# 12 V cabin blower for minivans

## Who needs it and why
Repair workshops replace worn heater and air-conditioning blowers. They want a motor with its fan wheel already fitted. The fitter reuses the vehicle's mounting cap and plugs the blower in.

## What it must fit
- **Cap:** sleeves a motor body 76.2 ±0.3 mm across and 101.6 ±0.5 mm long. Its flat floor takes two M4 studs 59 mm apart, which need at least 13 mm of thread from the floor's inner face.
- **Leads:** leave through a 30 mm wide slot in the cap, in line with one stud. They must be guarded out to 70 mm from the motor's axis, and reach a connector 250 mm farther on.
- **Scroll case:** made for a wheel 133.4 ±0.5 mm across, turning clockwise seen from the inlet. The wheel's space runs from 80 to 155 mm above the cap's floor.
- **Harness:** two 6.3 mm receptacles at 9 mm pitch, for 0.8 mm blades. The vehicle sets the speed by varying the voltage on these two wires, and carries the fuse.

## Performance
- The air loads the wheel with 0.30 N m at 2,500 rpm, rising with the square of speed. Reach at least 2,500 rpm at 13.5 V with the motor hot.
- Draw at most 18 A running at 20 °C.
- Work from -30 to +60 °C in damp, dusty air.
- Run 3,000 hours without service.
- Unbalance of the finished blower: 10 g mm or less.
- No audible interference on the car radio.
- Mass: 1.8 kg or less.

## Business
- 100,000 a year.
- Factory cost: 13 euros or less.
- We make small motors. Our press can't hold a bearing fit, and our mouldings need draft on every wall, bores included.

## Design

## What the air asks of the motor
The load grows with the square of speed, so a motor that reaches 2,840 rpm must give 0.30 × (2,840/2,500)² = 0.39 N m. I aim there, to keep a margin over 2,500 rpm when the winding is hot. A cold motor turns at about 3,050 rpm and gives 0.45 N m, for which I size the drive.

The other hard cases are a start in frost, when cold copper lets the most current through and ferrite is easiest to demagnetise, and long running in damp dust.

## Brushes or electronics
A brushless motor would have no brushes to wear. But the vehicle controls speed by voltage on two wires, so it would need a controller that reads that voltage, and 13 euros leaves little for one. A two-pole brushed motor simply slows down with its supply. Cost also settles the magnets: two ferrite arcs, not rare earth.

## A wheel that wraps round the motor
The motor's front stands 103.6 mm above the cap's floor, and the wheel's space ends at 155. A flat-backed wheel in front of the motor would have 51 mm at most. I make the wheel's back a dome that comes down over the motor, which allows 67 mm of height, from 84 to 151 mm. The dome also turns the incoming air outward, sheds water past the motor, and puts the middle of the wheel only about 19 mm ahead of the front bearing. It clears the can by 5.1 mm.

The 37 blades curve forward, because at this diameter and speed forward-curved blades give more pressure than backward-curved ones.

The wheel is one moulding in PP-GF30. The inlet ring's bore is 125.2 mm and the disc is 122.4 mm across, so the mould opens straight, without slides. A disc as wide as the ring would trap the mould's steel between the blades. The hub's bore may have no draft, so it is broached to a D after moulding.

## Holding the wheel
The shaft's nose is 7.95 mm with a 0.8 mm deep flat. The hub grips it over 24 mm, 0.07 mm tight. At 0.45 N m the flat's edge bears 3 × 450/(2.4² × 24) = 9.8 MPa. A start brings an estimated 30 MPa, and a jam at 13.5 V about 58 at 20 °C and more in frost, still to be tested. The fit strains the hub by 0.07/7.9, about 50 MPa when new, of the 60 or so that the plastic bears. That is close, and bore and nose have no tolerances yet: 0.015 mm more grip would use up the rest. They must be set, and the jam's load added, before release. A sprung steel clip above the hub backs the fit up as it relaxes.

## Armature and field inside 76.2 mm
The can's wall is 2 mm. A 3 mm wall would add about 0.18 kg, most of the mass still allowed, and would take 1 mm from the magnets. Inside it come magnets 9 mm thick, a 0.6 mm air gap and a core 52.8 mm across and 32 mm high.

The winding has 12 coils of 14 turns of 1.0 mm wire. With an estimated 0.6 mWb a pole, the constant is 336 × 0.0006/2π = 0.032 N m/A. Resistance is about 0.15 ohm cold and 0.214 at 130 °C. At 14 A hot the speed is (13.5 - 1.0 - 3.0)/0.032 = 297 rad/s, or 2,840 rpm. Torque is 0.45 N m, less about 0.04 for brushes, seals and iron, which covers the 0.39 N m needed.

The core is 64 sheets of 0.5 mm electrical steel, locked together by half-sheared pegs in the stamping die, so nobody stacks loose sheets. Two moulded insulators line all its slots.

The magnets are glued in. Sprung steel keepers between them press them home while the glue sets, and hold them if it ever lets go.

## One can, one plate, two bolts
A tube with two end plates needs two joints between the bearings. I deep-draw the can with its front bearing pocket in one piece, so there is only one. The press can't hold a bearing fit, so both pockets are drawn at 21.8 mm and bored to 22.03, and zinc closes them to size.

Two M4 bolts run through the gaps between the magnets and clamp can and end plate. Their ends are the mounting studs, which saves a second set. Spacer nuts 12 mm long stand 2 mm beyond the rear boss, so the cap seats on them and its own nuts don't load the plate. Square necks under the bolt heads stop the studs from turning.

The end plate bends under the bolts, so it is S355 where the can is soft drawing steel.

## Bearings for damp dust
Plain bushes are cheaper, but would take in dust with the cooling air. I use two sealed 608 ball bearings, greased for life. The front one is clamped by a riveted retainer and locates the shaft. The rear one slides in its pocket on a wave washer, which preloads both with about 60 N and takes up differences in length.

## Brush gear on one card
A moulded card carries brushes, springs, chokes, capacitor and a thermal switch. Its brush boxes are formed by a straight mould through windows in the floor. The brushes are 7 × 9 × 20 mm. A torsion spring feeds each one: about 49 N mm at a 13.8 mm lever is 3.6 N on a new brush. It falls to an estimated 2.1 N after 10 mm of wear, just before the arm comes to rest on the box.

Two chokes and a capacitor are there to keep brush noise off the harness. Air enters the can's side vents over the brushes and the plate's vents, and leaves at the front under the dome.

The leads pass through a moulded block in a notch of the can. A cable tie there takes their pull, so the solder doesn't.

## Bought parts
Bearings, magnets, commutator, brushes, chokes, capacitor, thermal switch, wave washer, blade terminals, fasteners, wire and sleeving are catalogue parts or come from specialists.

## Order of assembly
1. Fit tags, chokes, capacitor and thermal switch to the card, and join the switch to its choke with a short braid. Lay the wave washer in the end plate and rivet the card to the plate. Tie the leads in their entry block and solder them to the tags.
2. Fit front bearing, retainer, magnets and keepers in the can, then magnetise.
3. Press the core on the shaft, add the insulators, press on the commutator, wind, weld, varnish, skim and balance. Press on the rear bearing.
4. Stand the armature upright and bring up the brush end with its boxes empty. Slide in brushes and springs from outside, weld one brush's braid to the thermal switch and the other's to its choke, lower the can and bolt up.
5. Thread the sleeve, crimp the blades and click them into the plug.
6. Press on wheel and clip, balance the running blower and test it.

## Check against the brief
- **Motor body:** met, 76.2 × 101.6 mm. The spacer nuts put its front 103.6 mm above the cap's floor, and the buyer still has to confirm that the cap takes that.
- **Studs:** met, 59 mm apart with 14.9 mm of thread, where 13 is needed.
- **Leads:** met. They are guarded to 77.5 mm from the axis, and the sleeve beyond is about 290 mm long.
- **Wheel:** met, 133.4 mm, clockwise, 84 to 151 mm above the floor.
- **Harness:** met, two 6.3 × 0.8 blades at 9 mm pitch.
- **Speed:** met by calculation, 2,840 rpm hot. The flux is an estimate, so this needs a test.
- **Current at 20 °C:** not shown yet. At 3,050 rpm it is (13.5 - 1 - 319 × 0.032)/0.15, about 15 A. With a tenth less flux it would be (13.5 - 1 - 337 × 0.0288)/0.15, about 19 A, over the 18 allowed. So the flux must be measured, and turns added if it is low. In frost the current is higher until the copper warms.
- **Temperature, damp and dust:** to be tested, with the winding's heat at +60 °C. A start at -30 °C puts an estimated 285 kA/m on the magnets' tips, which then bear about 315. If they lose flux, they need a grade with a higher Hcj.
- **Life:** to be tested. 10 mm of brush allows 3.3 mm of wear per 1,000 hours.
- **Unbalance:** to be tested on every blower, which is trimmed to 8.5 g mm.
- **Radio:** to be tested.
- **Mass:** met, about 1.6 kg of the 1.8 allowed: can and plate 0.43, core 0.26, magnets 0.27, copper 0.19, wheel and the rest 0.4.
- **Draft:** missed. Some walls are still straight, among them the brush card's rim, holes and sockets, the slot insulators' rims, the lead block's holes for the leads and the edge of the wheel's disc. All such walls must be given draft.
- **Cost:** not costed. Quotes for 100,000 a year have to show whether it keeps to 13 euros. Ferrite magnets, the one-piece wheel, the drawn can and the studs that double as bolts serve it.

Weak spots:
- The can's wall is nearly saturated: 0.3 mWb over 2 × 81 mm is 1.9 T, and 2.2 T on the side where the lead entry takes 14 mm of that length. Steel hardly carries that, so the flux may fall short of 0.6 mWb. This stays open: a field calculation has to show whether the wall must be thicker.
- The rear bearing's travel has no stop of its own, because a retainer there could take the preload off.
- Cooling depends on the cap letting air reach the vents. I still have to ask the buyer where it is open.

## If the wheel jams
At 5 V a jammed, hot motor draws (5 - 1)/0.214, about 19 A, which the vehicle's fuse may carry for good while the winding, with no air moving, would heat until something burned. So a bimetal thermal switch, glued to the brush card, sits between one choke and its brush and opens at 130 °C.

In a jam at 5 V it can't stay closed. Even when copper at 250 °C has cut the current to 14 A, the motor makes 14 × 5 = 70 W. The can has about 0.03 m² of skin and sheds an estimated 12 W/m²K, so it would end 70/(0.03 × 12), about 190 K, above the air.

In running, the switch stands in the incoming air, at 60 °C or less. Its 3 milliohm or so add 14² × 0.003 = 0.6 W of heat and take 0.04 V, which costs about 13 rpm.

Still to be tested: how hot the winding gets before the switch opens, at 5 V, below it, and above it as far as the fuse holds; that it stays closed through hot running and starts; and how long its contacts last, because it closes again as it cools and a jammed wheel makes it cycle. At 6 V a jam already draws (6 - 1)/0.214, about 23 A, and the contacts are rated for 20 A. So the switch must become one rated to break whatever the fuse lets through.

design.py (build123d, millimetres) builds the pieces and their assembly, and ends with product, the parts list, where each made piece names the folder of its shop programs. Its other words: bodies: what moves as one, the first standing still; joins: how the copies of a body hold; joints: a tree, each at 0 in the pose drawn; flexible: thin and springy; followers: pushed along until they touch; springs: their two ends; cables: drawn only; order: each copy with the way it comes from, and how far; show: about six seconds of the product at work; stands: false if it is held, hung or bolted down; mounted: what a wall, door or bench holds; set: formed after fitting; part_of: the larger machine; in_place: wound, tied or threaded where it sits; yearly: how many are made in a year; spec: the ratings, loads, sizes and flows of such a product; tolerances: datums, sizes and fits that matter, by piece. Part 1 of 2:

FILE: design.py
"""Vehicle cabin blower: a 12 V two-pole brushed motor with a forward-curved cage wheel."""
from math import cos, radians, sin, tan

from build123d import *


DRAFT, SIDES = 0.5, (Rot(), Rot(Z=180))

# Wheel (z from the underside of its disc)
WHEEL_D, WHEEL_H, WHEEL_Z, WALL = 133.4, 67, 82, 2.2
RING_BORE, RING_H, RING_LIP, PAD_R, PAD_AT = 125.2, 3.5, 0.6, 1.5, -1
DISC_R, PART_R, PART_AT, PART_TAPER = 61.2, 62.05, -3, 0.75  # the mould parts across each blade, from the ring down to the disc's edge
RING_Z = WHEEL_H - RING_H
BLADES, BLADE_CENTRE, BLADE_R, BLADE_FROM, BLADE_ARC = 37, (57.5, -8.1), 6.7, 128, -123
BLADE_ROOT, BLADE_TAIL, BLADE_ROUND = 2.6, 2, 7
DOME_H, DOME_FOOT, DOME_SLOPE, CROWN_R, FOOT_R = 54, 49, 29.5, 25, 10
BOSS_D, BOSS_BLEND, HUB_TOP, RECESS = 15.6, 0.8, 58, 0.6
HUB_D, HUB_Z, HUB_RIBS, RIB_T, RIB_Z = 12.8, 32, 6, 1.5, 41
HUB_GRIP, MOUTH_D, MOUTH_L, DRILL_POINT = 0.07, 8.2, 1.5, 31  # the bore is tight on round and flat alike, behind a lead-in
DISC_MARK_R, DISC_MARK_AT = 58.6, 3
MARK_D, MARK_R, MARK_AT, MARK_H, DIAL_D, DIAL_AT, SEAM_R = 3.5, 12.6, 4, 0.35, 6, (-8.2, -9.7), 26.5
ARROW = [(-22.4, -4.5), (-23, 4), (-20, 12.5)]
CLIP_D, CLIP_T, CLIP_CONE, CLIP_RISE, CLIP_AT = 12, 0.4, 9.6, 0.3, 77
CLIP_BORE, CLIP_NOTCH, CLIP_NOTCH_R, CLIP_PRELOAD = 7.7, 1.2, 4.2, 0.15  # its tabs spring open on the shaft, its rim presses on the hub

# Can, end plate and bearings (z from the rear boss, leads toward +x)
CAN_D, MOTOR_L, SHEET, CAN_CORNER = 76.2, 101.6, 2, 4
BEARING_D, JOURNAL, BEARING_W, INNER_RING = 22, 8, 7, 12.5  # ball bearing 608-2RS C3, greased for life: the vents let in damp and brush dust
SEAL_D, SEAL_RECESS = 19.2, 0.3  # its seals lie below the rings' faces, clear of retainer, wave washer and can
BALL_D, BALL_CIRCLE, RACE_PLAY = 4, 15, 0.04
POCKET_D, POCKET_HOLE, POCKET_CORNER, FRONT_POCKET, REAR_POCKET = 21.8, 16, 2, 8.5, 10  # as drawn in the press
SEAT_D = BEARING_D + 0.03  # the zinc closes it to the middle of H7; bored, not sized in the die
WAVE, WAVE_T = 1.6, 0.3  # the wave washer's room: 60 N, and 30 to 90 N with the rear ring 0.6 off its place either way
EARS, EAR_PLAY, PILOT_PLAY = {0: 23, 90: 10, 180: 23, 270: 10}, 0.4, 0.3  # angle: width
BOLT_R, BOLT_L, BOLT_HOLE, NECK, NECK_HOLE, NUT_L = 29.5, 110, 4.5, 4.4, 4.6, 12  # nuts to 0.5 N m (600 N), which the flat plate bears
RIVET_D, RIVET_HEAD, RIVET_HOLE, COUNTERSINK = 3, 5.2, 3.1, 5.4
VENT_D, REAR_VENTS, FRONT_VENT_D, FRONT_VENT_R, SIDE_VENT, SIDE_VENT_Z = 10, [(-22, 13), (-22, -13)], 13, 24, (24, 9, 4), 29.5
RETAINER_T, RETAINER_R, RETAINER_HOLE, RETAINER_SPAN, RETAINER_EAR = 0.8, 14.5, 18, 19, 5
RETAINER_BOSS, RETAINER_NIP = 21, 0.2  # its rivets bend it this far over the front bearing's outer ring
BORE_R = CAN_D / 2 - SHEET
REAR_BEARING_Z = SHEET + WAVE
PLATE_Z = SHEET + REAR_POCKET
RIM_Z = PLATE_Z - SHEET
FRONT_BEARING_Z = MOTOR_L - SHEET - BEARING_W
FRONT_Z = MOTOR_L - SHEET - FRONT_POCKET
RETAINER_H = FRONT_POCKET - BEARING_W + RETAINER_NIP
BOLTS = [(BOLT_R, 0), (-BOLT_R, 0)]
RETAINER_RIVETS = [(RETAINER_SPAN, 0), (-RETAINER_SPAN, 0)]

# Shaft
NOSE_D, NOSE_L, FLAT, FLAT_AT, TIP_CHAMFER, TIP_FACE = 7.95, 41.3, 0.8, 42, 0.7, 5
CENTRE_D, CENTRE_PILOT, CENTRE_DEPTH = 3.35, 1.6, 3  # DIN 332-A centre in the rear end
SHAFT_D, SHAFT_Z, RELIEF_D, RELIEF_W = 10, 1, 7.7, 1.2  # knurled under core and commutator
SHOULDER_Z = REAR_BEARING_Z + BEARING_W
TIP_Z = MOTOR_L + NOSE_L
FLAT_X = NOSE_D / 2 - FLAT
FLAT_Z = WHEEL_Z + HUB_Z + MOUTH_L

# 12 coils of 14 turns at 0.6 mWb a pole give 0.032 N m/A and 0.15 ohm; the wire fills 68% of the lined slots.
# From 13.5 V, after brush drop and the drag of brushes and seals: 0.44 N m at 3,050 rpm and 15 A cold; 0.41 N m at 2,840 rpm and 14 A with the winding at 130 C.
# A start at -30 C puts up to 285 kA/m on the magnets' tips, which then bear 315. Fuse and speed control belong to the vehicle.
# Armature and field
CORE_D, CORE_BORE, CORE_Z, LAMINATIONS, LAMINATION_T = 52.8, 9.94, 43, 64, 0.5
LOCKS, LOCK_R, LOCK_D, LOCK_H, LOCK_GRIP = 4, 8.5, 2, 0.25, 0.02  # half-sheared pegs, tight in the next sheet's pits: the core leaves the die as one pack
SLOTS, TOOTH, SLOT_FROM, SLOT_TO, SLOT_CORNER, SLOT_MOUTH = 12, 2.8, 12, 24.4, 1.4, 2.4
LINER, LINER_PLAY, LINER_LIP, SPIDER_T, SPIDER_D, SPIDER_HUB, END_TURNS, WIRE = 0.95, 0.1, 0.2, 1.2, 52, 13.2, 10, 1
COMM_D, COMM_Z, COMM_H, BAR_T, BAR_ARC, HOOK = 24, 14, 16, 2, 27, 2.4
AIR_GAP, MAGNET_H, MAGNET_GAP, BOND = 0.6, 42, 25, 0.05
KEEPER_T, KEEPER_H, KEEPER_BEND, KEEPER_X, KEEPER_LEG, DIMPLE_D, DIMPLE_H = 0.8, 40, 4.8, 35.25, 10.8, 7, 0.65
KEEPER_W, KEEPER_SPLAY = MAGNET_GAP + 0.2, 4  # free, each leg stands 4 degrees (0.6 mm) wider still: it presses on a magnet's edge with 190 N
CORE_H = LAMINATIONS * LAMINATION_T
CORE_MID = CORE_Z + CORE_H / 2
SLOT_AT = 180 / SLOTS

# Brush card and what it carries (z from the end plate's inner face)
CARD_D, CARD_T, CARD_CUT, CARD_BORE, CARD_HOLE = 71.2, 2, 32.2, 26.4, 3.3
CARD_RIVETS = [(x, side * y) for x, y in ((-9.5, 29.5), (9.5, 28.5)) for side in (1, -1)]  # they fit only with the vents in line
BRUSH_W, BRUSH_H, BRUSH_L, BRUSH_Z, SHUNT_AT = 7, 9, 20, 3.5, 2
SHUNT_X, SHUNT_Y, SHUNT_Z = 14, 26, 17  # the middle of the braid, which is dressed down below the winding's end turns
BOX_W, BOX_H, BOX_WALL, RAIL, GUIDE_H = 7.4, 9.2, 1.5, 2.6, 6.5  # draft leaves the brush 0.18 of side play under the lips; the spring's arm sweeps over the guides
BOX_FROM, BOX_TO = 13.5, 22  # just past 10 mm of wear the spring's arm comes to rest on the box
POST, POST_D, POST_H, PEG_D, PEG_H = (-15.5, 22), 6.4, 11, 2.4, 4.5
SPRING_WIRE, SPRING_R, SPRING_COILS, SPRING_PITCH, SPRING_TAIL = 0.8, 4, 8, 0.85, 9
SPRING_FREE = 155  # degrees wound up: 3.6 N on a new brush, 2.1 N (34 kPa) on a worn one
ARM_AT, TOE_AT, TOE_UP, TOE_R, TOE_L = 65, 30, 40, 1.6, 1.6
TAG_X, TAG_Y, TAG_W, TAG_H, TAG_T, TAG_FOOT, TAG_END, STAKE = 21, 9, 13, 5.5, 1, 5, 1.5, 0.9
FORK_X, TAG_EYE = 3.8, 2.3  # the lead's strands are hooked through the eye before they are soldered
SOCKET_H, SOCKET_FLOOR, SOCKET_ROOF, SOCKET_PLAY, LEG_Z = 5, 1.3, 2.8, 0.25, 7.8
CHOKE_Y, CHOKE_ROD, CHOKE_WIRE, CHOKE_TOP, CAP_WIRE = 17, 4.5, 1.5, 19, 0.8
SWITCH_AT, SWITCH_W, SWITCH_L, SWITCH_H, SWITCH_LEGS, SWITCH_TOP = (17, 20.5), 5, 16, 9, 6, 19  # in the incoming air, which stops when the wheel jams
BRUSH_BACK = COMM_D / 2 + BRUSH_L
SPRING_TURN = 360 * SPRING_COILS - 90 + ARM_AT
SPRING_H = SPRING_PITCH * SPRING_TURN / 360
ARM_L = (BRUSH_BACK + SPRING_WIRE / 2 - POST[1] + (SPRING_R + TOE_R) * cos(radians(ARM_AT)) + TOE_L * sin(radians(TOE_AT))
         - TOE_R * (2 * cos(radians(TOE_AT)) - 1)) / sin(radians(ARM_AT))
TAGS = [(TAG_X, TAG_Y), (TAG_X, -TAG_Y)]
CHOKES = [(TAG_X + FORK_X, CHOKE_Y), (TAG_X + FORK_X, -CHOKE_Y)]

# Lead block (x from the motor's axis, z from its own middle)
LEAD_AT, LEAD_D, LEAD_PITCH = 249, 3.5, 7
BLOCK_W, BLOCK_H, BLOCK_WALL, FLANGE_X, FLANGE_W, BLOCK_TO, NOSE_H, NOSE_RIB = 17.6, 12, 1.6, 67.5, 25, 77.5, 7, 1.2
BLOCK_FROM, COLLAR_L, COLLAR_W, COLLAR_LIP, COLLAR_PLAY = 32.7, 7.5, 22, 5, 0.25
CRUSH, CRUSH_R, CRUSH_AT = 0.15, 0.6, 15.5  # ribs that the can's wall crushes
TIE_X, TIE_W, TIE_T, TIE_HEAD = 55, 2.5, 1, (4.4, 4.6, 3.2)
TIED_Z = BLOCK_WALL + (LEAD_D - BLOCK_H) / 2

# Plug (z from its rear face to its mouth, hood toward +y) and sleeve
PLUG_L, PLUG_W, PLUG_WALL, PLUG_LIP, SHROUD_Z, HOOD_Z, HOOD_Y = 29.5, 21.6, 1.2, 1.2, 14.5, 5, 8
POCKET_Y, KEY_W, KEY_T = 3.4, 1.5, 1  # takes a harness plug with 0.8 walls round two DIN 46247 receptacles 6.3
TAIL_W, TAIL_H, PLUG_AT, PLUG_TILT, PLUG_TURN = 19.6, 6.2, (4, 106.8), 12, -3.5
PIN_PITCH, CAVITY, FLOOR_RAMP, ROOF_RAMP, PIN_PLAY, CATCH_Z = 9, (8, 4.3), (3.2, 5.5), (9, 12.5), 0.2, 22
TAB_W, TAB_T, TAB_TIP, TAB_HOLE, TAB_HOLE_Z = 6.3, 0.8, 25, 1.7, 21  # DIN 46244 tab 6.3 x 0.8
PIN_W, PIN_BODY, STRIP, WIRE_CRIMP, LEAD_CRIMP = 7.6, 9, 0.4, (4, 8), (0.3, 2.8)
LANCE_W, LANCE_TIP, LANCE_ROOT, BARB = 2.8, 9, 16, 0.65  # bears 110 N on the housing's ledge at 60 C
SLEEVE_WALL = 0.4
SLEEVE_PATH = [(-51, -81, 27), (-62.5, -79.5, 19.5), (-91, -63.5, 8.5), (-108, -39.5, 5.4), (-112.5, 0, 5.3), (-101, 36.5, 5.3),
               (-79.5, 66, 5.3), (-50.5, 88, 5.6), (-18, 102.5, 6.8), (2.9, 106.7, 9)]
SLEEVE_SECTIONS = [(0, 13, 10.6), (0.1, 10.2, 10), (0.3, 10.2, 10), (0.6, 10.2, 10), (0.85, 10.2, 10), (1, 9.8, 14.2)]  # place, width, height


def dome(depth=0):
    """All that lies under the wheel's dome and disc, from `depth` below their upper face."""
    shift = depth * tan(radians(45 - DOME_SLOPE / 2))
    knee = DOME_FOOT - (DOME_H - WALL) * tan(radians(DOME_SLOPE))
    with BuildPart() as body:
        with BuildSketch(Plane.XZ) as section:
            Polygon((0, -5), (WHEEL_D / 2, -5), (WHEEL_D / 2, WALL - depth), (DOME_FOOT - shift, WALL - depth),
                    (knee - shift, DOME_H - depth), (0, DOME_H - depth), align=None)
            foot, crown = section.vertices().filter_by(lambda v: 0 < v.X < DISC_R).sort_by(Axis.Y)
            fillet(foot, FOOT_R + depth)
            fillet(section.vertices().sort_by_distance(crown)[0], CROWN_R - depth)
        revolve()
    return body.part


def inlet_side():
    """The room of a blade's nose: inside the parting line, with a round corner at the inlet."""
    top, nose = WHEEL_H - RING_LIP, BLADE_CENTRE[0] + 1
    with BuildPart() as room:
        with BuildSketch(Plane.XZ.rotated((0, 0, PART_AT))):
            with BuildLine():
                Polyline((nose - BLADE_ROUND, top - BLADE_ROUND), (nose - BLADE_ROUND, 0), (PART_R - RING_Z * tan(radians(PART_TAPER)), 0),
                         (PART_R, RING_Z), (PART_R + 1.2, RING_Z), (PART_R + 1.2, top), (nose, top))
                RadiusArc((nose, top), (nose - BLADE_ROUND, top - BLADE_ROUND), -BLADE_ROUND)
            make_face()
        extrude(amount=BLADE_R, both=True)
    return room.part


def blade():
    """One blade: its nose thins upward from the disc, its tail downward from the ring."""
    camber, room = CenterArc(BLADE_CENTRE, BLADE_R, BLADE_FROM, BLADE_ARC), inlet_side()
    with BuildPart() as nose:
        with BuildSketch():
            SlotArc(camber, BLADE_ROOT)
        extrude(amount=WHEEL_H, taper=DRAFT)
        add(room, mode=Mode.INTERSECT)
    with BuildPart() as body:
        with BuildSketch(Plane.XY.offset(RING_Z)):
            SlotArc(camber, BLADE_TAIL)
        extrude(amount=-RING_Z, taper=DRAFT)
        add(room, mode=Mode.SUBTRACT)
        add(nose.part)
    return body.part


def dome_marks():
    """The crown's seam, ejector pads, date insert and direction arrow, which stand just proud of dome and disc."""
    with BuildPart() as marks:
        with BuildSketch():
            Circle(SEAM_R)
            Circle(SEAM_R - 0.4, mode=Mode.SUBTRACT)
            with PolarLocations(MARK_R, 4, MARK_AT):
                Circle(MARK_D / 2)
            with PolarLocations(DISC_MARK_R, BLADES, DISC_MARK_AT):
                Circle(MARK_D / 2)
            with Locations(DIAL_AT):
                Circle(DIAL_D / 2)
            SlotArc(Edge.make_three_point_arc(*ARROW), 0.7)
            with Locations(ARROW[-1]):
                Polygon((0.3, 1), (-4.4, -7), (-1.7, -4.5), (-1.2, -8.4), align=None)
        extrude(amount=WHEEL_H)
        add(dome(-MARK_H), mode=Mode.INTERSECT)
    return marks.part


def d_bore():
    """The hub's bore: tight on the shaft, with the flat that drives it; broached, as it may have no draft"""
    with BuildSketch() as bore:
        Circle((NOSE_D - HUB_GRIP) / 2)
        with Locations(Rot(Z=FLAT_AT) * Pos(FLAT_X - HUB_GRIP / 2, 0)):
            Rectangle(NOSE_D, NOSE_D, align=(Align.MIN, Align.CENTER), mode=Mode.SUBTRACT)
    return bore.sketch


def make_wheel():
    one_blade, marks, bore, outside, inside = blade(), dome_marks(), d_bore(), dome(), dome(WALL)
    with BuildPart() as ribs:
        with BuildSketch(Plane.XY.offset(DOME_H)):
            with PolarLocations(DOME_FOOT / 2, HUB_RIBS):
                Rectangle(DOME_FOOT - NOSE_D, RIB_T)
        extrude(amount=RIB_Z - DOME_H, taper=2 * DRAFT)
        add(dome(WALL / 2), mode=Mode.INTERSECT)
    with BuildPart() as wheel:
        with BuildSketch():
            Circle(DISC_R)
        extrude(amount=WHEEL_H)
        add(outside, mode=Mode.INTERSECT)
        add(marks)
        add(inside, mode=Mode.SUBTRACT)
        with BuildSketch(Plane.XY.offset(DOME_H - WALL / 2)):
            Circle(BOSS_D / 2)
        extrude(amount=HUB_TOP - DOME_H + WALL / 2, taper=3)
        rim, root = wheel.edges().filter_by(lambda edge: edge.length > 2 * BOSS_D).sort_by(Axis.Z, reverse=True)[:2]
        fillet([rim, root], BOSS_BLEND)
        with BuildSketch(Plane.XY.offset(DOME_H - WALL / 2)):
            Circle(HUB_D / 2)
        extrude(amount=HUB_Z - DOME_H + WALL / 2, taper=2 * DRAFT)
        add(ribs.part)
        with BuildSketch(Plane.XY.offset(HUB_Z)):
            add(bore)
        extrude(amount=WHEEL_H, mode=Mode.SUBTRACT)
        with BuildSketch(Plane.XZ.shift_origin((0, 0, HUB_Z))):
            Polygon((0, 0), (MOUTH_D / 2, 0), (MOUTH_D / 2, MOUTH_L), (0, MOUTH_L + MOUTH_D / 2 * tan(radians(DRILL_POINT))), align=None)
        revolve(mode=Mode.SUBTRACT)
        with Locations((0, 0, HUB_TOP)):
            Hole(CLIP_D / 2 + 0.2, RECESS)
        with BuildSketch(Plane.XZ):  # inlet ring
            Polygon((RING_BORE / 2, RING_Z), (WHEEL_D / 2, RING_Z), (WHEEL_D / 2 - 0.1, WHEEL_H),
                    (RING_BORE / 2 + 0.7, WHEEL_H), (RING_BORE / 2 + 0.1, WHEEL_H - RING_LIP / 2), align=None)
        revolve()
        with BuildSketch(Plane.XY.offset(RING_Z)):  # ejector pads between the blades
            with PolarLocations(PART_R + 0.15 + PAD_R, BLADES, PAD_AT):
                Circle(PAD_R)
        extrude(amount=RING_H - 2 * RING_LIP)
        with PolarLocations(0, BLADES):
            add(one_blade)
    return wheel.part


def clip_line():
    """The underside of the hub clip, from its rim to the tips of its tabs."""
    return [(CLIP_D / 2, 0), (CLIP_CONE / 2, 0), (CLIP_BORE / 2, CLIP_RISE)]


def make_hub_clip():
    with BuildPart() as clip:
        with BuildSketch(Plane.XZ):
            Polygon(*clip_line(), *[(r, z + CLIP_T) for r, z in reversed(clip_line())], align=None)
        revolve()
        with PolarLocations(CLIP_NOTCH_R, 4):
            Hole(CLIP_NOTCH / 2, 1)
    return clip.part


def shaft_profile():
    """Radius and height along the shaft, from the rear end to the tip."""
    j, b, n = JOURNAL / 2, SHAFT_D / 2, NOSE_D / 2
    return [(j - 0.5, SHAFT_Z), (j, SHAFT_Z + 0.5), (j, SHOULDER_Z), (b - 0.3, SHOULDER_Z), (b, SHOULDER_Z + 0.3),
            (b, FRONT_BEARING_Z - 0.3), (b - 0.3, FRONT_BEARING_Z), (j, FRONT_BEARING_Z), (j, MOTOR_L - 1), (n, MOTOR_L),
            (n, TIP_Z - TIP_CHAMFER - 0.3), (n - TIP_CHAMFER, TIP_Z - 0.3), (TIP_FACE / 2, TIP_Z)]


def make_shaft():
    pilot, cone = CENTRE_PILOT / 2, (CENTRE_D - CENTRE_PILOT) / 2 / tan(radians(30))
    with BuildPart() as shaft:
        with BuildSketch(Plane.XZ):
            Polygon((0, SHAFT_Z + CENTRE_DEPTH + pilot * tan(radians(DRILL_POINT))), (pilot, SHAFT_Z + CENTRE_DEPTH), (pilot, SHAFT_Z + cone),
                    (CENTRE_D / 2, SHAFT_Z), *shaft_profile(), (0, TIP_Z), align=None)
            with Locations((RELIEF_D / 2, SHOULDER_Z - RELIEF_W), (RELIEF_D / 2, FRONT_BEARING_Z)):  # grinding reliefs
                Rectangle(1, RELIEF_W, align=Align.MIN, mode=Mode.SUBTRACT)
        revolve()
        with Locations((FLAT_X, 0, FLAT_Z)):
            Box(NOSE_D, NOSE_D, NOSE_L, align=(Align.MIN, Align.CENTER, Align.MIN), mode=Mode.SUBTRACT)
    return shaft.part


def slot_corners(lip=0):
    half = radians(SLOT_AT)
    side = [(x, x * tan(half) - TOOTH / 2 / cos(half)) for x in (SLOT_FROM, SLOT_TO - lip)]
    return [(x, -y) for x, y in side] + side[::-1]


def slot(inset=0, mouth=0, lip=0):
    """One armature slot along +x, smaller all round by `inset` and under the tooth tips by `lip` more, with a mouth of that width."""
    with BuildSketch() as shape:
        Polygon(*slot_corners(lip), align=None)
        fillet(shape.vertices(), SLOT_CORNER)
        if inset:
            offset(amount=-inset)
        if mouth:
            with Locations((SLOT_TO + 1, 0)):
                Rectangle(5, mouth)
    return shape.sketch


def make_lamination():
    cutout = slot(mouth=SLOT_MOUTH)
    with BuildPart() as lamination:
        with BuildSketch():
            Circle(CORE_D / 2)
            Circle(CORE_BORE / 2, mode=Mode.SUBTRACT)
            with PolarLocations(0, SLOTS, SLOT_AT):
                add(cutout, mode=Mode.SUBTRACT)
        extrude(amount=LAMINATION_T)
        for z, d, mode in ((LAMINATION_T, LOCK_D, Mode.ADD), (0, LOCK_D - LOCK_GRIP, Mode.SUBTRACT)):
            with BuildSketch(Plane.XY.offset(z)):
                with PolarLocations(LOCK_R, LOCKS):
                    Circle(d / 2)
            extrude(amount=LOCK_H, mode=mode)
    return lamination.part


def lock_groove():
    """The room in a slot insulator for the pegs of the last lamination."""
    depth = LOCK_H + 0.1
    return Pos(0, 0, -depth) * ring(2 * LOCK_R + LOCK_D + 0.6, 2 * LOCK_R - LOCK_D - 0.6, depth)

def wire_rooms():
    """The twelve rooms that a slot insulator leaves for the wire."""
    room = slot(LINER, SLOT_MOUTH, LINER_LIP)
    with BuildPart() as rooms:
        with BuildSketch(Plane.XY.offset(-SPIDER_T)):
            with PolarLocations(0, SLOTS, SLOT_AT):
                add(room)
        extrude(amount=SPIDER_T + CORE_H / 2, taper=DRAFT)
    return rooms.part


def make_slot_insulator():
    liner, rooms, groove = slot(LINER_PLAY), wire_rooms(), lock_groove()
    with BuildPart() as insulator:
        with BuildSketch():
            Circle(SPIDER_D / 2)
        extrude(amount=-SPIDER_T)
        with BuildSketch():
            Circle(SPIDER_HUB / 2)
        extrude(amount=-SPIDER_T - END_TURNS, taper=2 * DRAFT)
        with BuildSketch():
            with PolarLocations(0, SLOTS, SLOT_AT):
                add(liner)
        extrude(amount=CORE_H / 2 - 0.2, taper=DRAFT)
        add([rooms, groove], mode=Mode.SUBTRACT)
        with BuildSketch(Plane.XY.offset(-SPIDER_T - END_TURNS)):
            Circle(SHAFT_D / 2 + 0.35)
        extrude(amount=SPIDER_T + END_TURNS, taper=1.5 * DRAFT, mode=Mode.SUBTRACT)
    return insulator.part

def make_winding():
    """Lap winding, 12 coils of 14 turns: coil sides, end turns and the tails to the commutator as one solid"""
    side, half = slot(LINER + 0.2, lip=LINER_LIP), CORE_H / 2 + SPIDER_T
    with BuildPart() as winding:
        with BuildSketch(Plane.XZ) as head:
            Polygon((SPIDER_HUB / 2 + 0.2, half), (SLOT_TO, half), (SLOT_TO, half + END_TURNS), (SPIDER_HUB / 2 + 0.2, half + END_TURNS), align=None)
            fillet(head.vertices().group_by(Axis.Y)[-1].sort_by(Axis.X)[-1], END_TURNS - 1)
        revolve()
        mirror(about=Plane.XY)
        with BuildSketch():
            with PolarLocations(0, SLOTS, SLOT_AT):
                add(side)
        extrude(amount=half, both=True)
        with BuildSketch(Plane.XY.offset(COMM_Z + COMM_H - HOOK - CORE_MID)):
            with PolarLocations(COMM_D / 2 + HOOK / 2, SLOTS, SLOT_AT):
                Circle(WIRE / 2)
        extrude(amount=END_TURNS)
    return winding.part


def ring(outer, inner, height):
    with BuildPart() as body:
        with BuildSketch():
            Circle(outer / 2)
            Circle(inner / 2, mode=Mode.SUBTRACT)
        extrude(amount=height)
    return body.part


def make_commutator_hub():
    return ring(COMM_D - 2 * BAR_T, SHAFT_D, COMM_H)


def make_commutator_bar():
    with BuildPart() as bar:
        with BuildSketch(Plane.XZ.rotated((0, 0, -BAR_ARC / 2))):
            with Locations((COMM_D / 2, 0)):
                Rectangle(BAR_T, COMM_H, align=(Align.MAX, Align.MIN))
        revolve(revolution_arc=BAR_ARC)
        with Locations((COMM_D / 2 + HOOK, 0, COMM_H)):
            Box(HOOK + 1, HOOK, HOOK, align=(Align.MAX, Align.CENTER, Align.MAX))
        with Locations((COMM_D / 2 + HOOK / 2, 0, COMM_H)):  # the hook as closed round its wire
            Hole(WIRE / 2, HOOK)
    return bar.part


def shield_section(face_z, floor_z, rim):
    """Sheet with a bearing pocket: its inner face at face_z, the pocket's floor at floor_z; rim closes the outline."""
    t = SHEET if floor_z > face_z else -SHEET
    r = POCKET_D / 2
    corners = {(r, floor_z): POCKET_CORNER, (r + SHEET, floor_z + t): POCKET_CORNER + SHEET,
               (r + SHEET, face_z + t): POCKET_CORNER, (r, face_z): POCKET_CORNER + SHEET, **rim}
    with BuildSketch() as section:
        Polygon((r, face_z), (r, floor_z), (0, floor_z), (0, floor_z + t), (r + SHEET, floor_z + t), (r + SHEET, face_z + t), *rim, align=None)
        for corner, radius in corners.items():
            if radius:
                fillet(section.vertices().sort_by_distance(corner)[0], radius)
    return section.sketch


def can_section(rim_z=RIM_Z):
    return shield_section(FRONT_Z, MOTOR_L - SHEET, {(CAN_D / 2, FRONT_Z + SHEET): CAN_CORNER + SHEET, (CAN_D / 2, rim_z): 0,
                                                     (BORE_R, rim_z): 0, (BORE_R, FRONT_Z): CAN_CORNER})


def plate_section(radius=CAN_D / 2):
    return shield_section(PLATE_Z, SHEET, {(radius, RIM_Z): 0, (radius, PLATE_Z): 0})


CAN_HOLES = [(RIVET_HOLE, RETAINER_RIVETS), (FRONT_VENT_D, [tuple(at.position)[:2] for at in PolarLocations(FRONT_VENT_R, 4, 45)])]
PLATE_HOLES = [(BOLT_HOLE, BOLTS), (VENT_D, REAR_VENTS), (RIVET_HOLE, CARD_RIVETS)]
NOTCHES = [(0, BLOCK_W, SHEET + BLOCK_H + EAR_PLAY)] + [(angle, width, SHEET) for angle, width in EARS.items()]  # angle, width of what sits in it, depth


def make_can():
    section = can_section()
    with BuildPart() as can:
        with BuildSketch(Plane.XZ):
            add(section)
        revolve()
        with Locations((0, 0, MOTOR_L)):
            Hole(POCKET_HOLE / 2, SHEET)
        with BuildSketch(Plane.XY.offset(MOTOR_L - SHEET)):
            Circle(SEAT_D / 2)
        extrude(amount=-BEARING_W, mode=Mode.SUBTRACT)
        for d, places in CAN_HOLES:
            with Locations(Plane.XY.offset(FRONT_Z)), Locations(*places):
                Hole(d / 2, 2 * BEARING_W)
        with BuildSketch(Plane.XY.offset(FRONT_Z)):  # square holes keep the bolts from turning
            with Locations(*BOLTS):
                RectangleRounded(NECK_HOLE, NECK_HOLE, 0.4)
        extrude(amount=2 * SHEET, both=True, mode=Mode.SUBTRACT)
        with BuildSketch(Plane.XZ):  # cooling air enters over the brushes
            with Locations((0, SIDE_VENT_Z)):
                RectangleRounded(*SIDE_VENT)
        extrude(amount=CAN_D, both=True, mode=Mode.SUBTRACT)
        with PolarLocations(CAN_D / 2, 2), Locations(Pos(0, 0, CORE_MID) * Rot(Y=90)):
            CounterSinkHole(RIVET_HOLE / 2, COUNTERSINK / 2, 2 * SHEET, 90)
        for angle, width, depth in NOTCHES:
            with Locations(Rot(Z=angle) * Pos(BORE_R, 0, RIM_Z)):
                Box(4 * SHEET, width + EAR_PLAY, 2 * depth, mode=Mode.SUBTRACT)
    return can.part


def make_end_plate():
    section = plate_section()
    with BuildPart() as plate:
        with BuildSketch(Plane.XZ):
            add(section)
        revolve()
        with BuildSketch():
            Circle(BORE_R - PILOT_PLAY / 2)
            Circle(POCKET_HOLE / 2, mode=Mode.SUBTRACT)
            for angle, width in EARS.items():
                with Locations(Rot(Z=angle) * Pos(BORE_R, 0)):
                    Rectangle(4 * SHEET, width)
            for d, places in PLATE_HOLES:
                with Locations(*places):
                    Circle(d / 2, mode=Mode.SUBTRACT)
        extrude(amount=PLATE_Z, mode=Mode.INTERSECT)
        with Locations((0, 0, PLATE_Z)):
            Hole(SEAT_D / 2, PLATE_Z - SHEET)
    return plate.part


def retainer_outline():
    """A round middle and two ears, joined by tangents."""
    big, small = RETAINER_R, RETAINER_EAR
    c = (big - small) / RETAINER_SPAN
    s = (1 - c * c) ** 0.5
    with BuildSketch() as outline:
        with BuildLine():
            ear = ThreePointArc((RETAINER_SPAN + small * c, -small * s), (RETAINER_SPAN + small, 0), (RETAINER_SPAN + small * c, small * s))
            flank = Line(ear @ 1, (big * c, big * s))
            middle = ThreePointArc(flank @ 1, (0, big), (-big * c, big * s))
            back = Line(middle @ 1, (-RETAINER_SPAN - small * c, small * s))
            add([edge.rotate(Axis.Z, 180) for edge in (ear, flank, middle, back)])
        make_face()
    return outline.sketch


def make_bearing_retainer():
    outline = retainer_outline()
    with BuildPart() as retainer:
        extrude(outline, RETAINER_T, dir=(0, 0, 1))
        for z, mode in ((RETAINER_T, Mode.ADD), (0, Mode.SUBTRACT)):
            with Locations((0, 0, z)):
                Cone(RETAINER_BOSS / 2 + RETAINER_H, RETAINER_BOSS / 2, RETAINER_H, align=(Align.CENTER, Align.CENTER, Align.MIN), mode=mode)
        Hole(RETAINER_HOLE / 2)
        with Locations(*RETAINER_RIVETS):
            Hole(RIVET_HOLE / 2)
    return retainer.part


def make_magnet():
    with BuildPart() as magnet:
        with BuildSketch():
            Circle(BORE_R - BOND)
            Circle(CORE_D / 2 + AIR_GAP, mode=Mode.SUBTRACT)
            split(bisect_by=Plane((0, MAGNET_GAP / 2, 0), z_dir=(0, 1, 0)))
        extrude(amount=MAGNET_H / 2, both=True)
    return magnet.part


def make_magnet_keeper():
    """A sprung channel between the magnets; its back lies on z = 0, its rivet dimple points down."""
    with BuildPart() as keeper:
        with BuildSketch(Plane.XZ) as section:
            Rectangle(KEEPER_W, KEEPER_LEG, align=(Align.CENTER, Align.MIN))
            fillet(section.vertices().group_by(Axis.Y)[0], KEEPER_BEND + KEEPER_T)
            with Locations((0, KEEPER_T)):
                RectangleRounded(KEEPER_W - 2 * KEEPER_T, 2 * KEEPER_LEG, KEEPER_BEND, align=(Align.CENTER, Align.MIN), mode=Mode.SUBTRACT)
        extrude(amount=KEEPER_H / 2, both=True)
        for z, mode in ((0, Mode.ADD), (KEEPER_T, Mode.SUBTRACT)):
            with Locations((0, 0, z)):
                Cone(DIMPLE_D / 2, DIMPLE_D / 2 + DIMPLE_H, DIMPLE_H, align=(Align.CENTER, Align.CENTER, Align.MAX), mode=mode)
        Hole(RIVET_HOLE / 2)
    return keeper.part


def brush_windows():
    """The windows in the card through which the mould forms the brush boxes under their lips."""
    width = (BOX_W - RAIL) / 2
    with BuildPart() as windows:
        with BuildSketch():
            with GridLocations(RAIL + width, BOX_FROM + BOX_TO - 1, 2, 2):
                Rectangle(width, BOX_TO - BOX_FROM + 2)
        extrude(amount=BRUSH_Z + BOX_H, taper=DRAFT)
    return windows.part


def tag_recesses():
    """The recesses under the card in which the tags are staked, clear of the end plate."""
    with BuildPart() as recesses:
        with BuildSketch():
            with Locations(*TAGS):
                RectangleRounded(TAG_FOOT + 2.6, TAG_T + 2, 0.5)
        extrude(amount=SOCKET_ROOF, taper=DRAFT)
    return recesses.part


def make_brush_card():
    windows, recesses, top = brush_windows(), tag_recesses(), BRUSH_Z + BOX_H + BOX_WALL
    posts = [side * Pos(*POST) for side in SIDES]
    with BuildPart() as card:
        with BuildSketch():
            Circle(CARD_D / 2)
            with Locations((CARD_CUT, 0)):
                Rectangle(CARD_D, CARD_D, align=(Align.MIN, Align.CENTER), mode=Mode.SUBTRACT)
            Circle(CARD_BORE / 2, mode=Mode.SUBTRACT)
            for d, places in ((VENT_D, REAR_VENTS), (CARD_HOLE, CARD_RIVETS)):
                with Locations(*places):
                    Circle(d / 2, mode=Mode.SUBTRACT)
            with Locations((BOLT_R + BOLT_HOLE / 2, 0), (-BOLT_R - BOLT_HOLE / 2, 0)):
                SlotCenterToCenter(BOLT_HOLE, BOLT_HOLE + 0.5, mode=Mode.SUBTRACT)
        extrude(amount=CARD_T)
        with BuildSketch():  # brush boxes, open at the back
            with GridLocations(0, BOX_FROM + BOX_TO, 1, 2):
                Rectangle(BOX_W + 2 * BOX_WALL, BOX_TO - BOX_FROM)
        extrude(amount=top, taper=DRAFT)
        for pitch, count, width, height in ((BOX_W + BOX_WALL, 2, BOX_WALL, GUIDE_H), (0, 1, RAIL, BRUSH_Z)):  # low guides and rails behind them
            with BuildSketch():
                with GridLocations(pitch, BOX_TO + BRUSH_BACK - 1, count, 2):
                    Rectangle(width, BRUSH_BACK - BOX_TO + 1)
            extrude(amount=height, taper=DRAFT)
        add(windows, mode=Mode.SUBTRACT)
        with BuildSketch(Plane.XY.offset(top)):  # slot for the shunts, down to the rails
            Rectangle(RAIL + 0.5, 2 * BOX_TO + 1)
        extrude(amount=BRUSH_Z - top, taper=DRAFT, mode=Mode.SUBTRACT)
        for at, d, height in (((0, 0), POST_D, POST_H), ((SPRING_R + (SPRING_WIRE + PEG_D) / 2, PEG_D / 2 - SPRING_TAIL), PEG_D, PEG_H)):
            with BuildSketch(Plane.XY.offset(CARD_T)):  # posts for the springs, pegs for their tails
                with Locations(*posts), Locations(at):
                    Circle(d / 2)
            extrude(amount=height - CARD_T, taper=DRAFT)
        with BuildSketch(Plane.XY.offset(POST_H)):
            with Locations(*posts):
                Circle(POST_D / 2 - BOX_WALL)
        extrude(amount=-POST_H, taper=DRAFT, mode=Mode.SUBTRACT)
        with BuildSketch(Plane.XY.offset(CARD_T)):  # sockets for tags and chokes
            with Locations(*TAGS):
                RectangleRounded(TAG_FOOT + 5, TAG_T + 4.4, 1.7)
            with Locations(*CHOKES):
                Circle(CHOKE_ROD / 2 + 1.5)
        extrude(amount=SOCKET_H - CARD_T, taper=DRAFT)
        add(recesses, mode=Mode.SUBTRACT)
        with BuildSketch(Plane.XY.offset(SOCKET_FLOOR)):
            with Locations(*TAGS):
                Rectangle(TAG_FOOT + SOCKET_PLAY, TAG_T + SOCKET_PLAY)
            with Locations(*CHOKES):
                Circle((CHOKE_ROD + SOCKET_PLAY) / 2)
        extrude(amount=SOCKET_H, mode=Mode.SUBTRACT)
    return card.part


def make_brush():
    with BuildPart() as brush:
        with BuildSketch():
            Rectangle(BRUSH_W, BRUSH_BACK, align=(Align.CENTER, Align.MIN))
            Circle(COMM_D / 2, mode=Mode.SUBTRACT)
        extrude(amount=BRUSH_H / 2, both=True)
    return brush.part


def spring_arm():
    """The arm of a brush spring, from the top of its coil, round the brush's corner, to a toe that slides on the brush's back."""
    heading = Vector(cos(radians(ARM_AT)), sin(radians(ARM_AT)))
    with BuildLine() as arm:
        shank = PolarLine(heading.rotate(Axis.Z, -90) * SPRING_R, ARM_L, ARM_AT)
        knee = JernArc(shank @ 1, shank % 1, TOE_R, -ARM_AT - TOE_AT)
        foot = PolarLine(knee @ 1, TOE_L, -TOE_AT)
        toe = JernArc(foot @ 1, foot % 1, TOE_R, TOE_AT + TOE_UP)
        PolarLine(toe @ 1, TOE_L, TOE_UP)
    return Pos(0, 0, SPRING_H) * arm.wire()


def make_brush_spring():
    coil = ring(2 * SPRING_R + SPRING_WIRE + 0.04, 2 * SPRING_R - SPRING_WIRE - 0.04, SPRING_H + SPRING_WIRE + 0.04)
    legs = [Wire([Edge.make_line((SPRING_R, -SPRING_TAIL), (SPRING_R, 0))]), spring_arm()]
    with BuildPart() as spring:
        add(coil.moved(Pos(0, 0, -SPRING_WIRE / 2 - 0.02)))
        for leg in legs:
            with BuildSketch(Plane(leg @ 0, z_dir=leg % 0)):
                Circle(SPRING_WIRE / 2)
            sweep(path=leg)
    return spring.part


def tag_outline():
    """Corners of a solder tag: a foot, and forks for the legs of choke and capacitor; it fits either way round."""
    w, f, top, floor = TAG_W / 2, TAG_FOOT / 2, SOCKET_H + TAG_H, LEG_Z - CHOKE_WIRE / 2
    forks = [(x + side * (CHOKE_WIRE / 2 + 0.1), z) for x in (FORK_X, -FORK_X) for side, z in ((1, top), (1, floor), (-1, floor), (-1, top))]
    return [(-w, top), (-w, SOCKET_H), (-f, SOCKET_H), (-f, TAG_END), (f, TAG_END), (f, SOCKET_H), (w, SOCKET_H), (w, top), *forks]


def make_solder_tag(staked=True):
    f = TAG_FOOT / 2
    with BuildPart() as tag:
        with BuildSketch() as outline:
            Polygon(*tag_outline(), align=None)
            fillet(outline.vertices(), 0.3)
            with Locations((0, LEG_Z)):
                Circle(TAG_EYE / 2, mode=Mode.SUBTRACT)
            if staked:  # a chisel spreads the foot under the socket's roof
                Polygon((-f, TAG_END + 0.3), (f, TAG_END + 0.3), (f + STAKE, SOCKET_ROOF), (-f - STAKE, SOCKET_ROOF), align=None)
                Polygon((-1.5, TAG_END), (1.5, TAG_END), (0, TAG_END + 0.6), align=None, mode=Mode.SUBTRACT)
        extrude(amount=TAG_T)
    return tag.part


def make_choke():
    coil_r = (CHOKE_ROD + CHOKE_WIRE) / 2
    with BuildPart() as choke:
        with BuildSketch(Plane.XY.offset(SOCKET_FLOOR)):
            Circle(CHOKE_ROD / 2)
        extrude(amount=CHOKE_TOP - SOCKET_FLOOR)
        with BuildSketch(Plane.XY.offset(LEG_Z - 1)):
            Circle(coil_r + CHOKE_WIRE / 2 + 0.1)
        extrude(amount=CHOKE_TOP - LEG_Z)
        with Locations((0, coil_r, CHOKE_TOP)):
            Cylinder(CHOKE_WIRE / 2 - 0.05, 4)
        with BuildSketch(Plane.XZ):
            with Locations((0, LEG_Z)):
                Circle(CHOKE_WIRE / 2)
        extrude(amount=CHOKE_Y - TAG_Y + 1.5)
    return choke.part


def make_capacitor():
    with BuildPart() as capacitor:
        Cylinder(2.5, 9, rotation=(90, 0, 0))
        fillet(capacitor.edges().filter_by(GeomType.CIRCLE), 1)
        Cylinder(CAP_WIRE / 2, 2 * TAG_Y + 3, rotation=(90, 0, 0))
    return capacitor.part


def make_thermal_switch():
    """It lies on its edge on the card, with two stiff legs on top for the braids."""
    with BuildPart() as switch:
        Box(SWITCH_W, SWITCH_L, SWITCH_H, align=(Align.CENTER, Align.CENTER, Align.MIN))
        with Locations((0, SWITCH_LEGS / 2, SWITCH_H), (0, -SWITCH_LEGS / 2, SWITCH_H)):
            Cylinder(CHOKE_WIRE / 2 - 0.05, SWITCH_TOP - CARD_T - SWITCH_H, align=(Align.CENTER, Align.CENTER, Align.MIN))
    return switch.part


def lead_passage():
    """The hollow of the lead block, which ends in a hole for each lead."""
    with BuildPart() as passage:
        with BuildSketch(Plane.YZ.offset(BLOCK_FROM)):
            RectangleRounded(BLOCK_W - 2 * BLOCK_WALL + 0.4, BLOCK_H - 2 * BLOCK_WALL + 0.4, 1)
        extrude(amount=FLANGE_X - BLOCK_FROM, taper=DRAFT)
        with BuildSketch(Plane.YZ.offset(FLANGE_X)):
            RectangleRounded(BLOCK_W - 2 * BLOCK_WALL - 0.6, NOSE_H - 2 * BLOCK_WALL + 0.4, 1)
        extrude(amount=BLOCK_TO - FLANGE_X - 2.5, taper=DRAFT)
        with BuildSketch(Plane.YZ.offset(FLANGE_X)):
            with GridLocations(LEAD_PITCH, 0, 2, 1):
                Circle(LEAD_D / 2 + 0.1)
        extrude(amount=BLOCK_TO - FLANGE_X)
    return passage.part


def make_lead_block():
    passage, along = lead_passage(), (Align.MIN, Align.CENTER)
    with BuildSketch() as wall:
        Circle(CAN_D / 2 + COLLAR_PLAY)
        Circle(BORE_R - COLLAR_PLAY, mode=Mode.SUBTRACT)
        for r in (CAN_D / 2 + CRUSH_R - CRUSH, BORE_R - CRUSH_R + CRUSH):
            with PolarLocations(r, 2, -CRUSH_AT, 2 * CRUSH_AT, endpoint=True):
                Circle(CRUSH_R, mode=Mode.SUBTRACT)
    with BuildPart() as block:
        with BuildSketch():
            with Locations((BLOCK_FROM, 0)):
                Rectangle(FLANGE_X - BLOCK_FROM, BLOCK_W, align=along)
            with Locations((FLANGE_X, 0)):
                Rectangle(BLOCK_WALL, FLANGE_W, align=along)
            with Locations((FLANGE_X, 0)), GridLocations(0, (BLOCK_W - NOSE_RIB - 0.2) / 3, 1, 4):
                Rectangle(BLOCK_TO - FLANGE_X - 0.3, NOSE_RIB, align=along)
        extrude(amount=BLOCK_H / 2, taper=DRAFT)
        with BuildSketch():
            with Locations((FLANGE_X + 1, 0)):
                Rectangle(BLOCK_TO - FLANGE_X - 1, BLOCK_W, align=along)
        extrude(amount=NOSE_H / 2, taper=DRAFT)
        mirror(about=Plane.XY)
        for height in (BLOCK_H / 2 + COLLAR_LIP, -BLOCK_H / 2):  # collars that straddle the can's wall on three sides of the notch
            with BuildSketch():
                with Locations((BLOCK_FROM, 0)):
                    Rectangle(COLLAR_L, COLLAR_W, align=along)
                add(wall.sketch, mode=Mode.SUBTRACT)
            extrude(amount=height, taper=DRAFT)
        with BuildSketch(Plane.YZ.offset(BLOCK_FROM + 1)):  # crush ribs under the top of the notch
            with Locations((0, BLOCK_H / 2 + EAR_PLAY + CRUSH - CRUSH_R)), GridLocations(BLOCK_W / 2, 0, 2, 1):
                Circle(CRUSH_R)
        extrude(amount=COLLAR_L - 2)
        add(passage, mode=Mode.SUBTRACT)
        with BuildSketch(Plane.XY.offset(BLOCK_H / 2)):  # a window over the cable tie
            with Locations((TIE_X, 0)):
                RectangleRounded(2 * TIE_HEAD[0], 2 * (LEAD_D + 2 * TIE_T), 1)
        extrude(amount=-2 * BLOCK_WALL, taper=DRAFT, mode=Mode.SUBTRACT)
        with BuildSketch(Plane.XY.offset(-BLOCK_H / 2)):  # and two slots through which it passes round the floor
            with Locations((TIE_X, 0)), GridLocations(0, 2 * LEAD_D + TIE_T + 0.6, 1, 2):
                Rectangle(TIE_W + 0.3, TIE_T + 0.6)
        extrude(amount=2 * BLOCK_WALL, taper=DRAFT, mode=Mode.SUBTRACT)
    return block.part


def make_cable_tie():
    """Drawn tight round both leads, which run along x, and round the lead block's floor; z from the leads' middle."""
    with BuildPart() as tie:
        for wall, mode in ((TIE_T, Mode.ADD), (0, Mode.SUBTRACT)):
            with BuildSketch(Plane.YZ) as loop:
                with Locations((0, -BLOCK_WALL / 2)):
                    Rectangle(2 * (LEAD_D + wall + 0.05), LEAD_D + BLOCK_WALL + 2 * wall)
                fillet(loop.vertices().group_by(Axis.Y)[-1], LEAD_D / 2 + wall)
                fillet(loop.vertices().group_by(Axis.Y)[0], 0.1 + wall)
            extrude(amount=TIE_W / 2, both=True, mode=mode)
        with Locations((0, 0, LEAD_D / 2 + 0.1)):
            Box(*TIE_HEAD, align=(Align.CENTER, Align.CENTER, Align.MIN))
    return tie.part


def band(width, y0, y1):
    """A rectangle centred on x = 0, from y0 to y1."""
    return Face.make_rect(width, y1 - y0).moved(Pos(0, (y0 + y1) / 2))

def plug_front_hollow():
    """Shroud, hood, the slots for the blades and the recesses whose ledges catch their lances."""
    inside, wall_z, key_top = PLUG_W - 2 * PLUG_WALL, SHROUD_Z + PLUG_WALL, POCKET_Y + KEY_T
    with BuildPart() as hollow:
        with BuildSketch(Plane.XY.offset(PLUG_L)):
            add([band(inside, key_top, HOOD_Y - PLUG_WALL), band(inside - 2 * KEY_W, POCKET_Y, key_top + 1)])
        extrude(amount=HOOD_Z + PLUG_WALL - PLUG_L, taper=DRAFT)
        with BuildSketch(Plane.XY.offset(PLUG_L)):
            add([band(inside, -POCKET_Y, POCKET_Y), band(inside - 2 * KEY_W, 0, key_top)])
        extrude(amount=wall_z - PLUG_L, taper=DRAFT)
        for floor, shape in ((SHROUD_Z, Face.make_rect(TAB_W + PIN_PLAY, TAB_T + PIN_PLAY)),
                             (LANCE_TIP - PIN_PLAY, band(LANCE_W + 0.8, -TAB_T / 2 - BARB - 0.6, 0))):
            with BuildSketch(Plane.XY.offset(wall_z)):
                with GridLocations(PIN_PITCH, 0, 2, 1):
                    add(shape)
            extrude(amount=floor - wall_z, taper=DRAFT)
    return hollow.part

def plug_rear_hollow():
    """The two terminal cavities, whose floor and roof funnel a blade into its slot, and the window behind the latch's catch."""
    gap, mouth, lean = (TAB_T + PIN_PLAY) / 2, CAVITY[1] / 2 + 0.1, tan(radians(DRAFT))
    floor, roof = [[(way * mouth, 0), (way * mouth, start), (way * (gap + (SHROUD_Z - end) * lean), end), (way * gap, SHROUD_Z)]
                   for way, (start, end) in ((-1, FLOOR_RAMP), (1, ROOF_RAMP))]
    with BuildPart() as hollow:
        with BuildSketch():
            with GridLocations(PIN_PITCH, 0, 2, 1):
                Rectangle(*CAVITY)
        extrude(amount=SHROUD_Z, taper=DRAFT)
        with BuildSketch(Plane.YZ):
            Polygon(*roof, *reversed(floor), align=None)
        extrude(amount=TAIL_W, both=True, mode=Mode.INTERSECT)
        with BuildSketch(Plane.XY.offset(HOOD_Z)):
            add(band(4.5, HOOD_Y - PLUG_WALL - 2.4, HOOD_Y - PLUG_WALL + 0.1))
        extrude(amount=CATCH_Z - HOOD_Z, taper=DRAFT)
    return hollow.part


def make_plug_housing():
    front, rear = plug_front_hollow(), plug_rear_hollow()
    with BuildPart() as plug:
        for y0, z in ((-POCKET_Y - PLUG_WALL, SHROUD_Z), (TAIL_H / 2 - 0.8, HOOD_Z)):
            with BuildSketch(Plane.XY.offset(PLUG_L)) as outline:
                add(band(PLUG_W, y0, HOOD_Y))
                fillet(outline.vertices(), 0.8)
            extrude(amount=z - PLUG_L, taper=DRAFT)
        with BuildSketch(Plane.XY.offset(PLUG_L)) as lip:  # the floor runs on past the mouth
            add(band(PLUG_W, -POCKET_Y - PLUG_WALL, -POCKET_Y))
            fillet(lip.vertices().group_by(Axis.Y)[0], 0.8)
        extrude(amount=PLUG_LIP, taper=DRAFT)
        with BuildSketch(Plane.XY.offset(SHROUD_Z)):
            RectangleRounded(TAIL_W, TAIL_H, 0.6)
        extrude(amount=-SHROUD_Z, taper=DRAFT)
        for x in (-PIN_PITCH / 2, PIN_PITCH / 2):  # gussets behind the hood
            with BuildSketch(Plane.YZ.offset(x)):
                Polygon((TAIL_H / 2 - 0.5, HOOD_Z - 4.5), (TAIL_H / 2 + 3.5, HOOD_Z), (TAIL_H / 2 - 0.5, HOOD_Z), align=None)
            extrude(amount=PLUG_WALL / 2, both=True)
        add(front, mode=Mode.SUBTRACT)
        with BuildSketch(Plane.YZ):  # catch for the harness plug's latch
            roof = HOOD_Y - PLUG_WALL
            Polygon((roof, CATCH_Z), (roof, CATCH_Z + 3), (roof - 0.9, CATCH_Z + 0.5), (roof - 0.9, CATCH_Z), align=None)
        extrude(amount=1.7, both=True)
        add(rear, mode=Mode.SUBTRACT)
    return plug.part


def make_blade_terminal():
    """A folded tab with a locking lance, as crimped on the strands and on the insulation; it lies as in the plug."""
    under, crimp, grip = -TAB_T / 2, (3.4, 1.9), LEAD_D / 2 + STRIP - 0.1
    edge = [(crimp[0] / 2 - STRIP, WIRE_CRIMP[1]), (PIN_W / 2, PIN_BODY), (PIN_W / 2, SHROUD_Z),
            (TAB_W / 2, SHROUD_Z), (TAB_W / 2, TAB_TIP - 1), (TAB_W / 2 - 1, TAB_TIP)]
    with BuildPart() as terminal:
        with BuildSketch(Plane.XZ):
            Polygon(*edge, *[(-x, z) for x, z in reversed(edge)], align=None)
            with Locations((0, TAB_HOLE_Z)):
                Circle(TAB_HOLE / 2, mode=Mode.SUBTRACT)
        extrude(amount=TAB_T / 2, both=True)
        with BuildSketch(Plane.YZ):  # bevelled tip
            for way in (1, -1):
                Polygon((way * under, TAB_TIP - 1), (way * under, TAB_TIP), (way * under / 3, TAB_TIP), align=None)
        extrude(amount=TAB_W, both=True, mode=Mode.SUBTRACT)
        with Locations((0, under, LANCE_ROOT)):
            Box(LANCE_W + 0.4, STRIP, LANCE_ROOT - LANCE_TIP + 0.2, align=(Align.CENTER, Align.MIN, Align.MAX), mode=Mode.SUBTRACT)
        for width, start, end in ((LANCE_W, (under - BARB, LANCE_TIP), (under, LANCE_ROOT)),  # the lance, and the spine between the crimps
                                  (1.6, (0.1 - grip, LEAD_CRIMP[1]), (under, WIRE_CRIMP[0]))):
            with BuildSketch(Plane.YZ):
                Polygon(start, (start[0] + STRIP, start[1]), (end[0] + STRIP, end[1]), end, align=None)
            extrude(amount=width / 2, both=True)
        with BuildSketch(Plane.XY.offset(WIRE_CRIMP[0])):
            with Locations((0, under + crimp[1] / 2)):
                RectangleRounded(*crimp, 0.8)
                RectangleRounded(crimp[0] - 2 * STRIP, crimp[1] - 2 * STRIP, 0.4, mode=Mode.SUBTRACT)
        extrude(amount=WIRE_CRIMP[1] - WIRE_CRIMP[0])
        with BuildSketch(Plane.XY.offset(LEAD_CRIMP[0])):
            Circle(grip)
            Circle(grip - STRIP, mode=Mode.SUBTRACT)
        extrude(amount=LEAD_CRIMP[1] - LEAD_CRIMP[0])
    return terminal.part


def make_sleeve():
    path = Spline(*SLEEVE_PATH)
    with BuildPart() as sleeve:
        for wall, mode in ((0, Mode.ADD), (SLEEVE_WALL, Mode.SUBTRACT)):
            for u, width, height in SLEEVE_SECTIONS:
                with BuildSketch(Plane(path @ u, x_dir=(path % u).cross(Vector(0, 0, 1)), z_dir=path % u)):
                    Ellipse(width / 2 - wall, height / 2 - wall)
            sweep(path=path, multisection=True, mode=mode)
    return sleeve.part


def make_bearing_outer():
    with BuildPart() as outer:
        add(ring(BEARING_D, INNER_RING + 0.5, BEARING_W))
        chamfer(outer.edges().filter_by(GeomType.CIRCLE).group_by(SortBy.RADIUS)[-1], 0.3)
        with Locations((0, 0, 0), (0, 0, BEARING_W)):
            Cylinder(SEAL_D / 2, 2 * SEAL_RECESS, mode=Mode.SUBTRACT)
        with Locations((0, 0, BEARING_W / 2)):
            Torus(BALL_CIRCLE / 2, BALL_D / 2)
    return outer.part


def make_bearing_inner():
    with BuildPart() as inner:
        add(ring(INNER_RING, JOURNAL, BEARING_W))
        with Locations((0, 0, BEARING_W / 2)):  # raceway
            Torus(BALL_CIRCLE / 2, BALL_D / 2 + RACE_PLAY, mode=Mode.SUBTRACT)
    return inner.part


def make_wave_washer():
    """Three waves, drawn a little into the outer ring that they press on."""
    rise = (WAVE + 0.15 - WAVE_T) / 2
    rims = [Edge.make_spline([Vector(d / 2, 0, rise * (1 + cos(radians(3 * a)))).rotate(Axis.Z, a) for a in range(0, 360, 15)], periodic=True)
            for d in (BEARING_D - 0.7, POCKET_HOLE + 1)]
    return Solid.extrude(Face.make_surface_from_curves(*rims), (0, 0, WAVE_T))


def make_rivet(grip, flush=False):
    head, shank, sunk = RIVET_HEAD / 2, RIVET_D / 2, (COUNTERSINK - RIVET_HEAD) / 2
    with BuildPart() as rivet:
        with BuildSketch(Plane.XZ):
            with BuildLine():
                if flush:
                    Polyline((0, -grip - 1.8), (0, -sunk), (head, -sunk), (shank, shank - head - sunk), (shank, -grip), (head, -grip))
                else:
                    Line((0, -grip - 1.8), (0, 1.8))
                    RadiusArc((0, 1.8), (head, 0), 2.8)
                    Polyline((head, 0), (shank, 0), (shank, -grip), (head, -grip))
                RadiusArc((head, -grip), (0, -grip - 1.8), 2.8)
            make_face()
        revolve()
    return rivet.part


def make_through_bolt():
    with BuildPart() as bolt:
        Cylinder(4.25, 2.2, align=(Align.CENTER, Align.CENTER, Align.MIN))
        fillet(bolt.edges().sort_by(Axis.Z)[-1], 1.8)
        with BuildSketch():
            RectangleRounded(NECK, NECK, 0.4)
        extrude(amount=-3)
        Cylinder(2, BOLT_L, align=(Align.CENTER, Align.CENTER, Align.MAX))
    return bolt.part


def make_nut():
    with BuildPart() as nut:
        with BuildSketch():
            RegularPolygon(3.5, 6, major_radius=False)
            Circle(2, mode=Mode.SUBTRACT)
        extrude(amount=NUT_L)
    return nut.part


STUD = BOLT_L - FRONT_Z - SHEET
ROTOR = Pos(0, 0, STUD)
MOTOR = ROTOR * Rot(Z=LEAD_AT)
CARD = MOTOR * Pos(0, 0, PLATE_Z)
PLUG = Pos(*PLUG_AT, TAIL_W / 2 * cos(radians(PLUG_TILT))) * Rot(Z=PLUG_TURN) * Rot(Y=90 - PLUG_TILT)
BRUSHES = [CARD * side * Pos(0, 0, BRUSH_Z + BRUSH_H / 2) for side in SIDES]
SPRINGS = [CARD * side * Pos(*POST, CARD_T + SPRING_WIRE / 2) for side in SIDES]
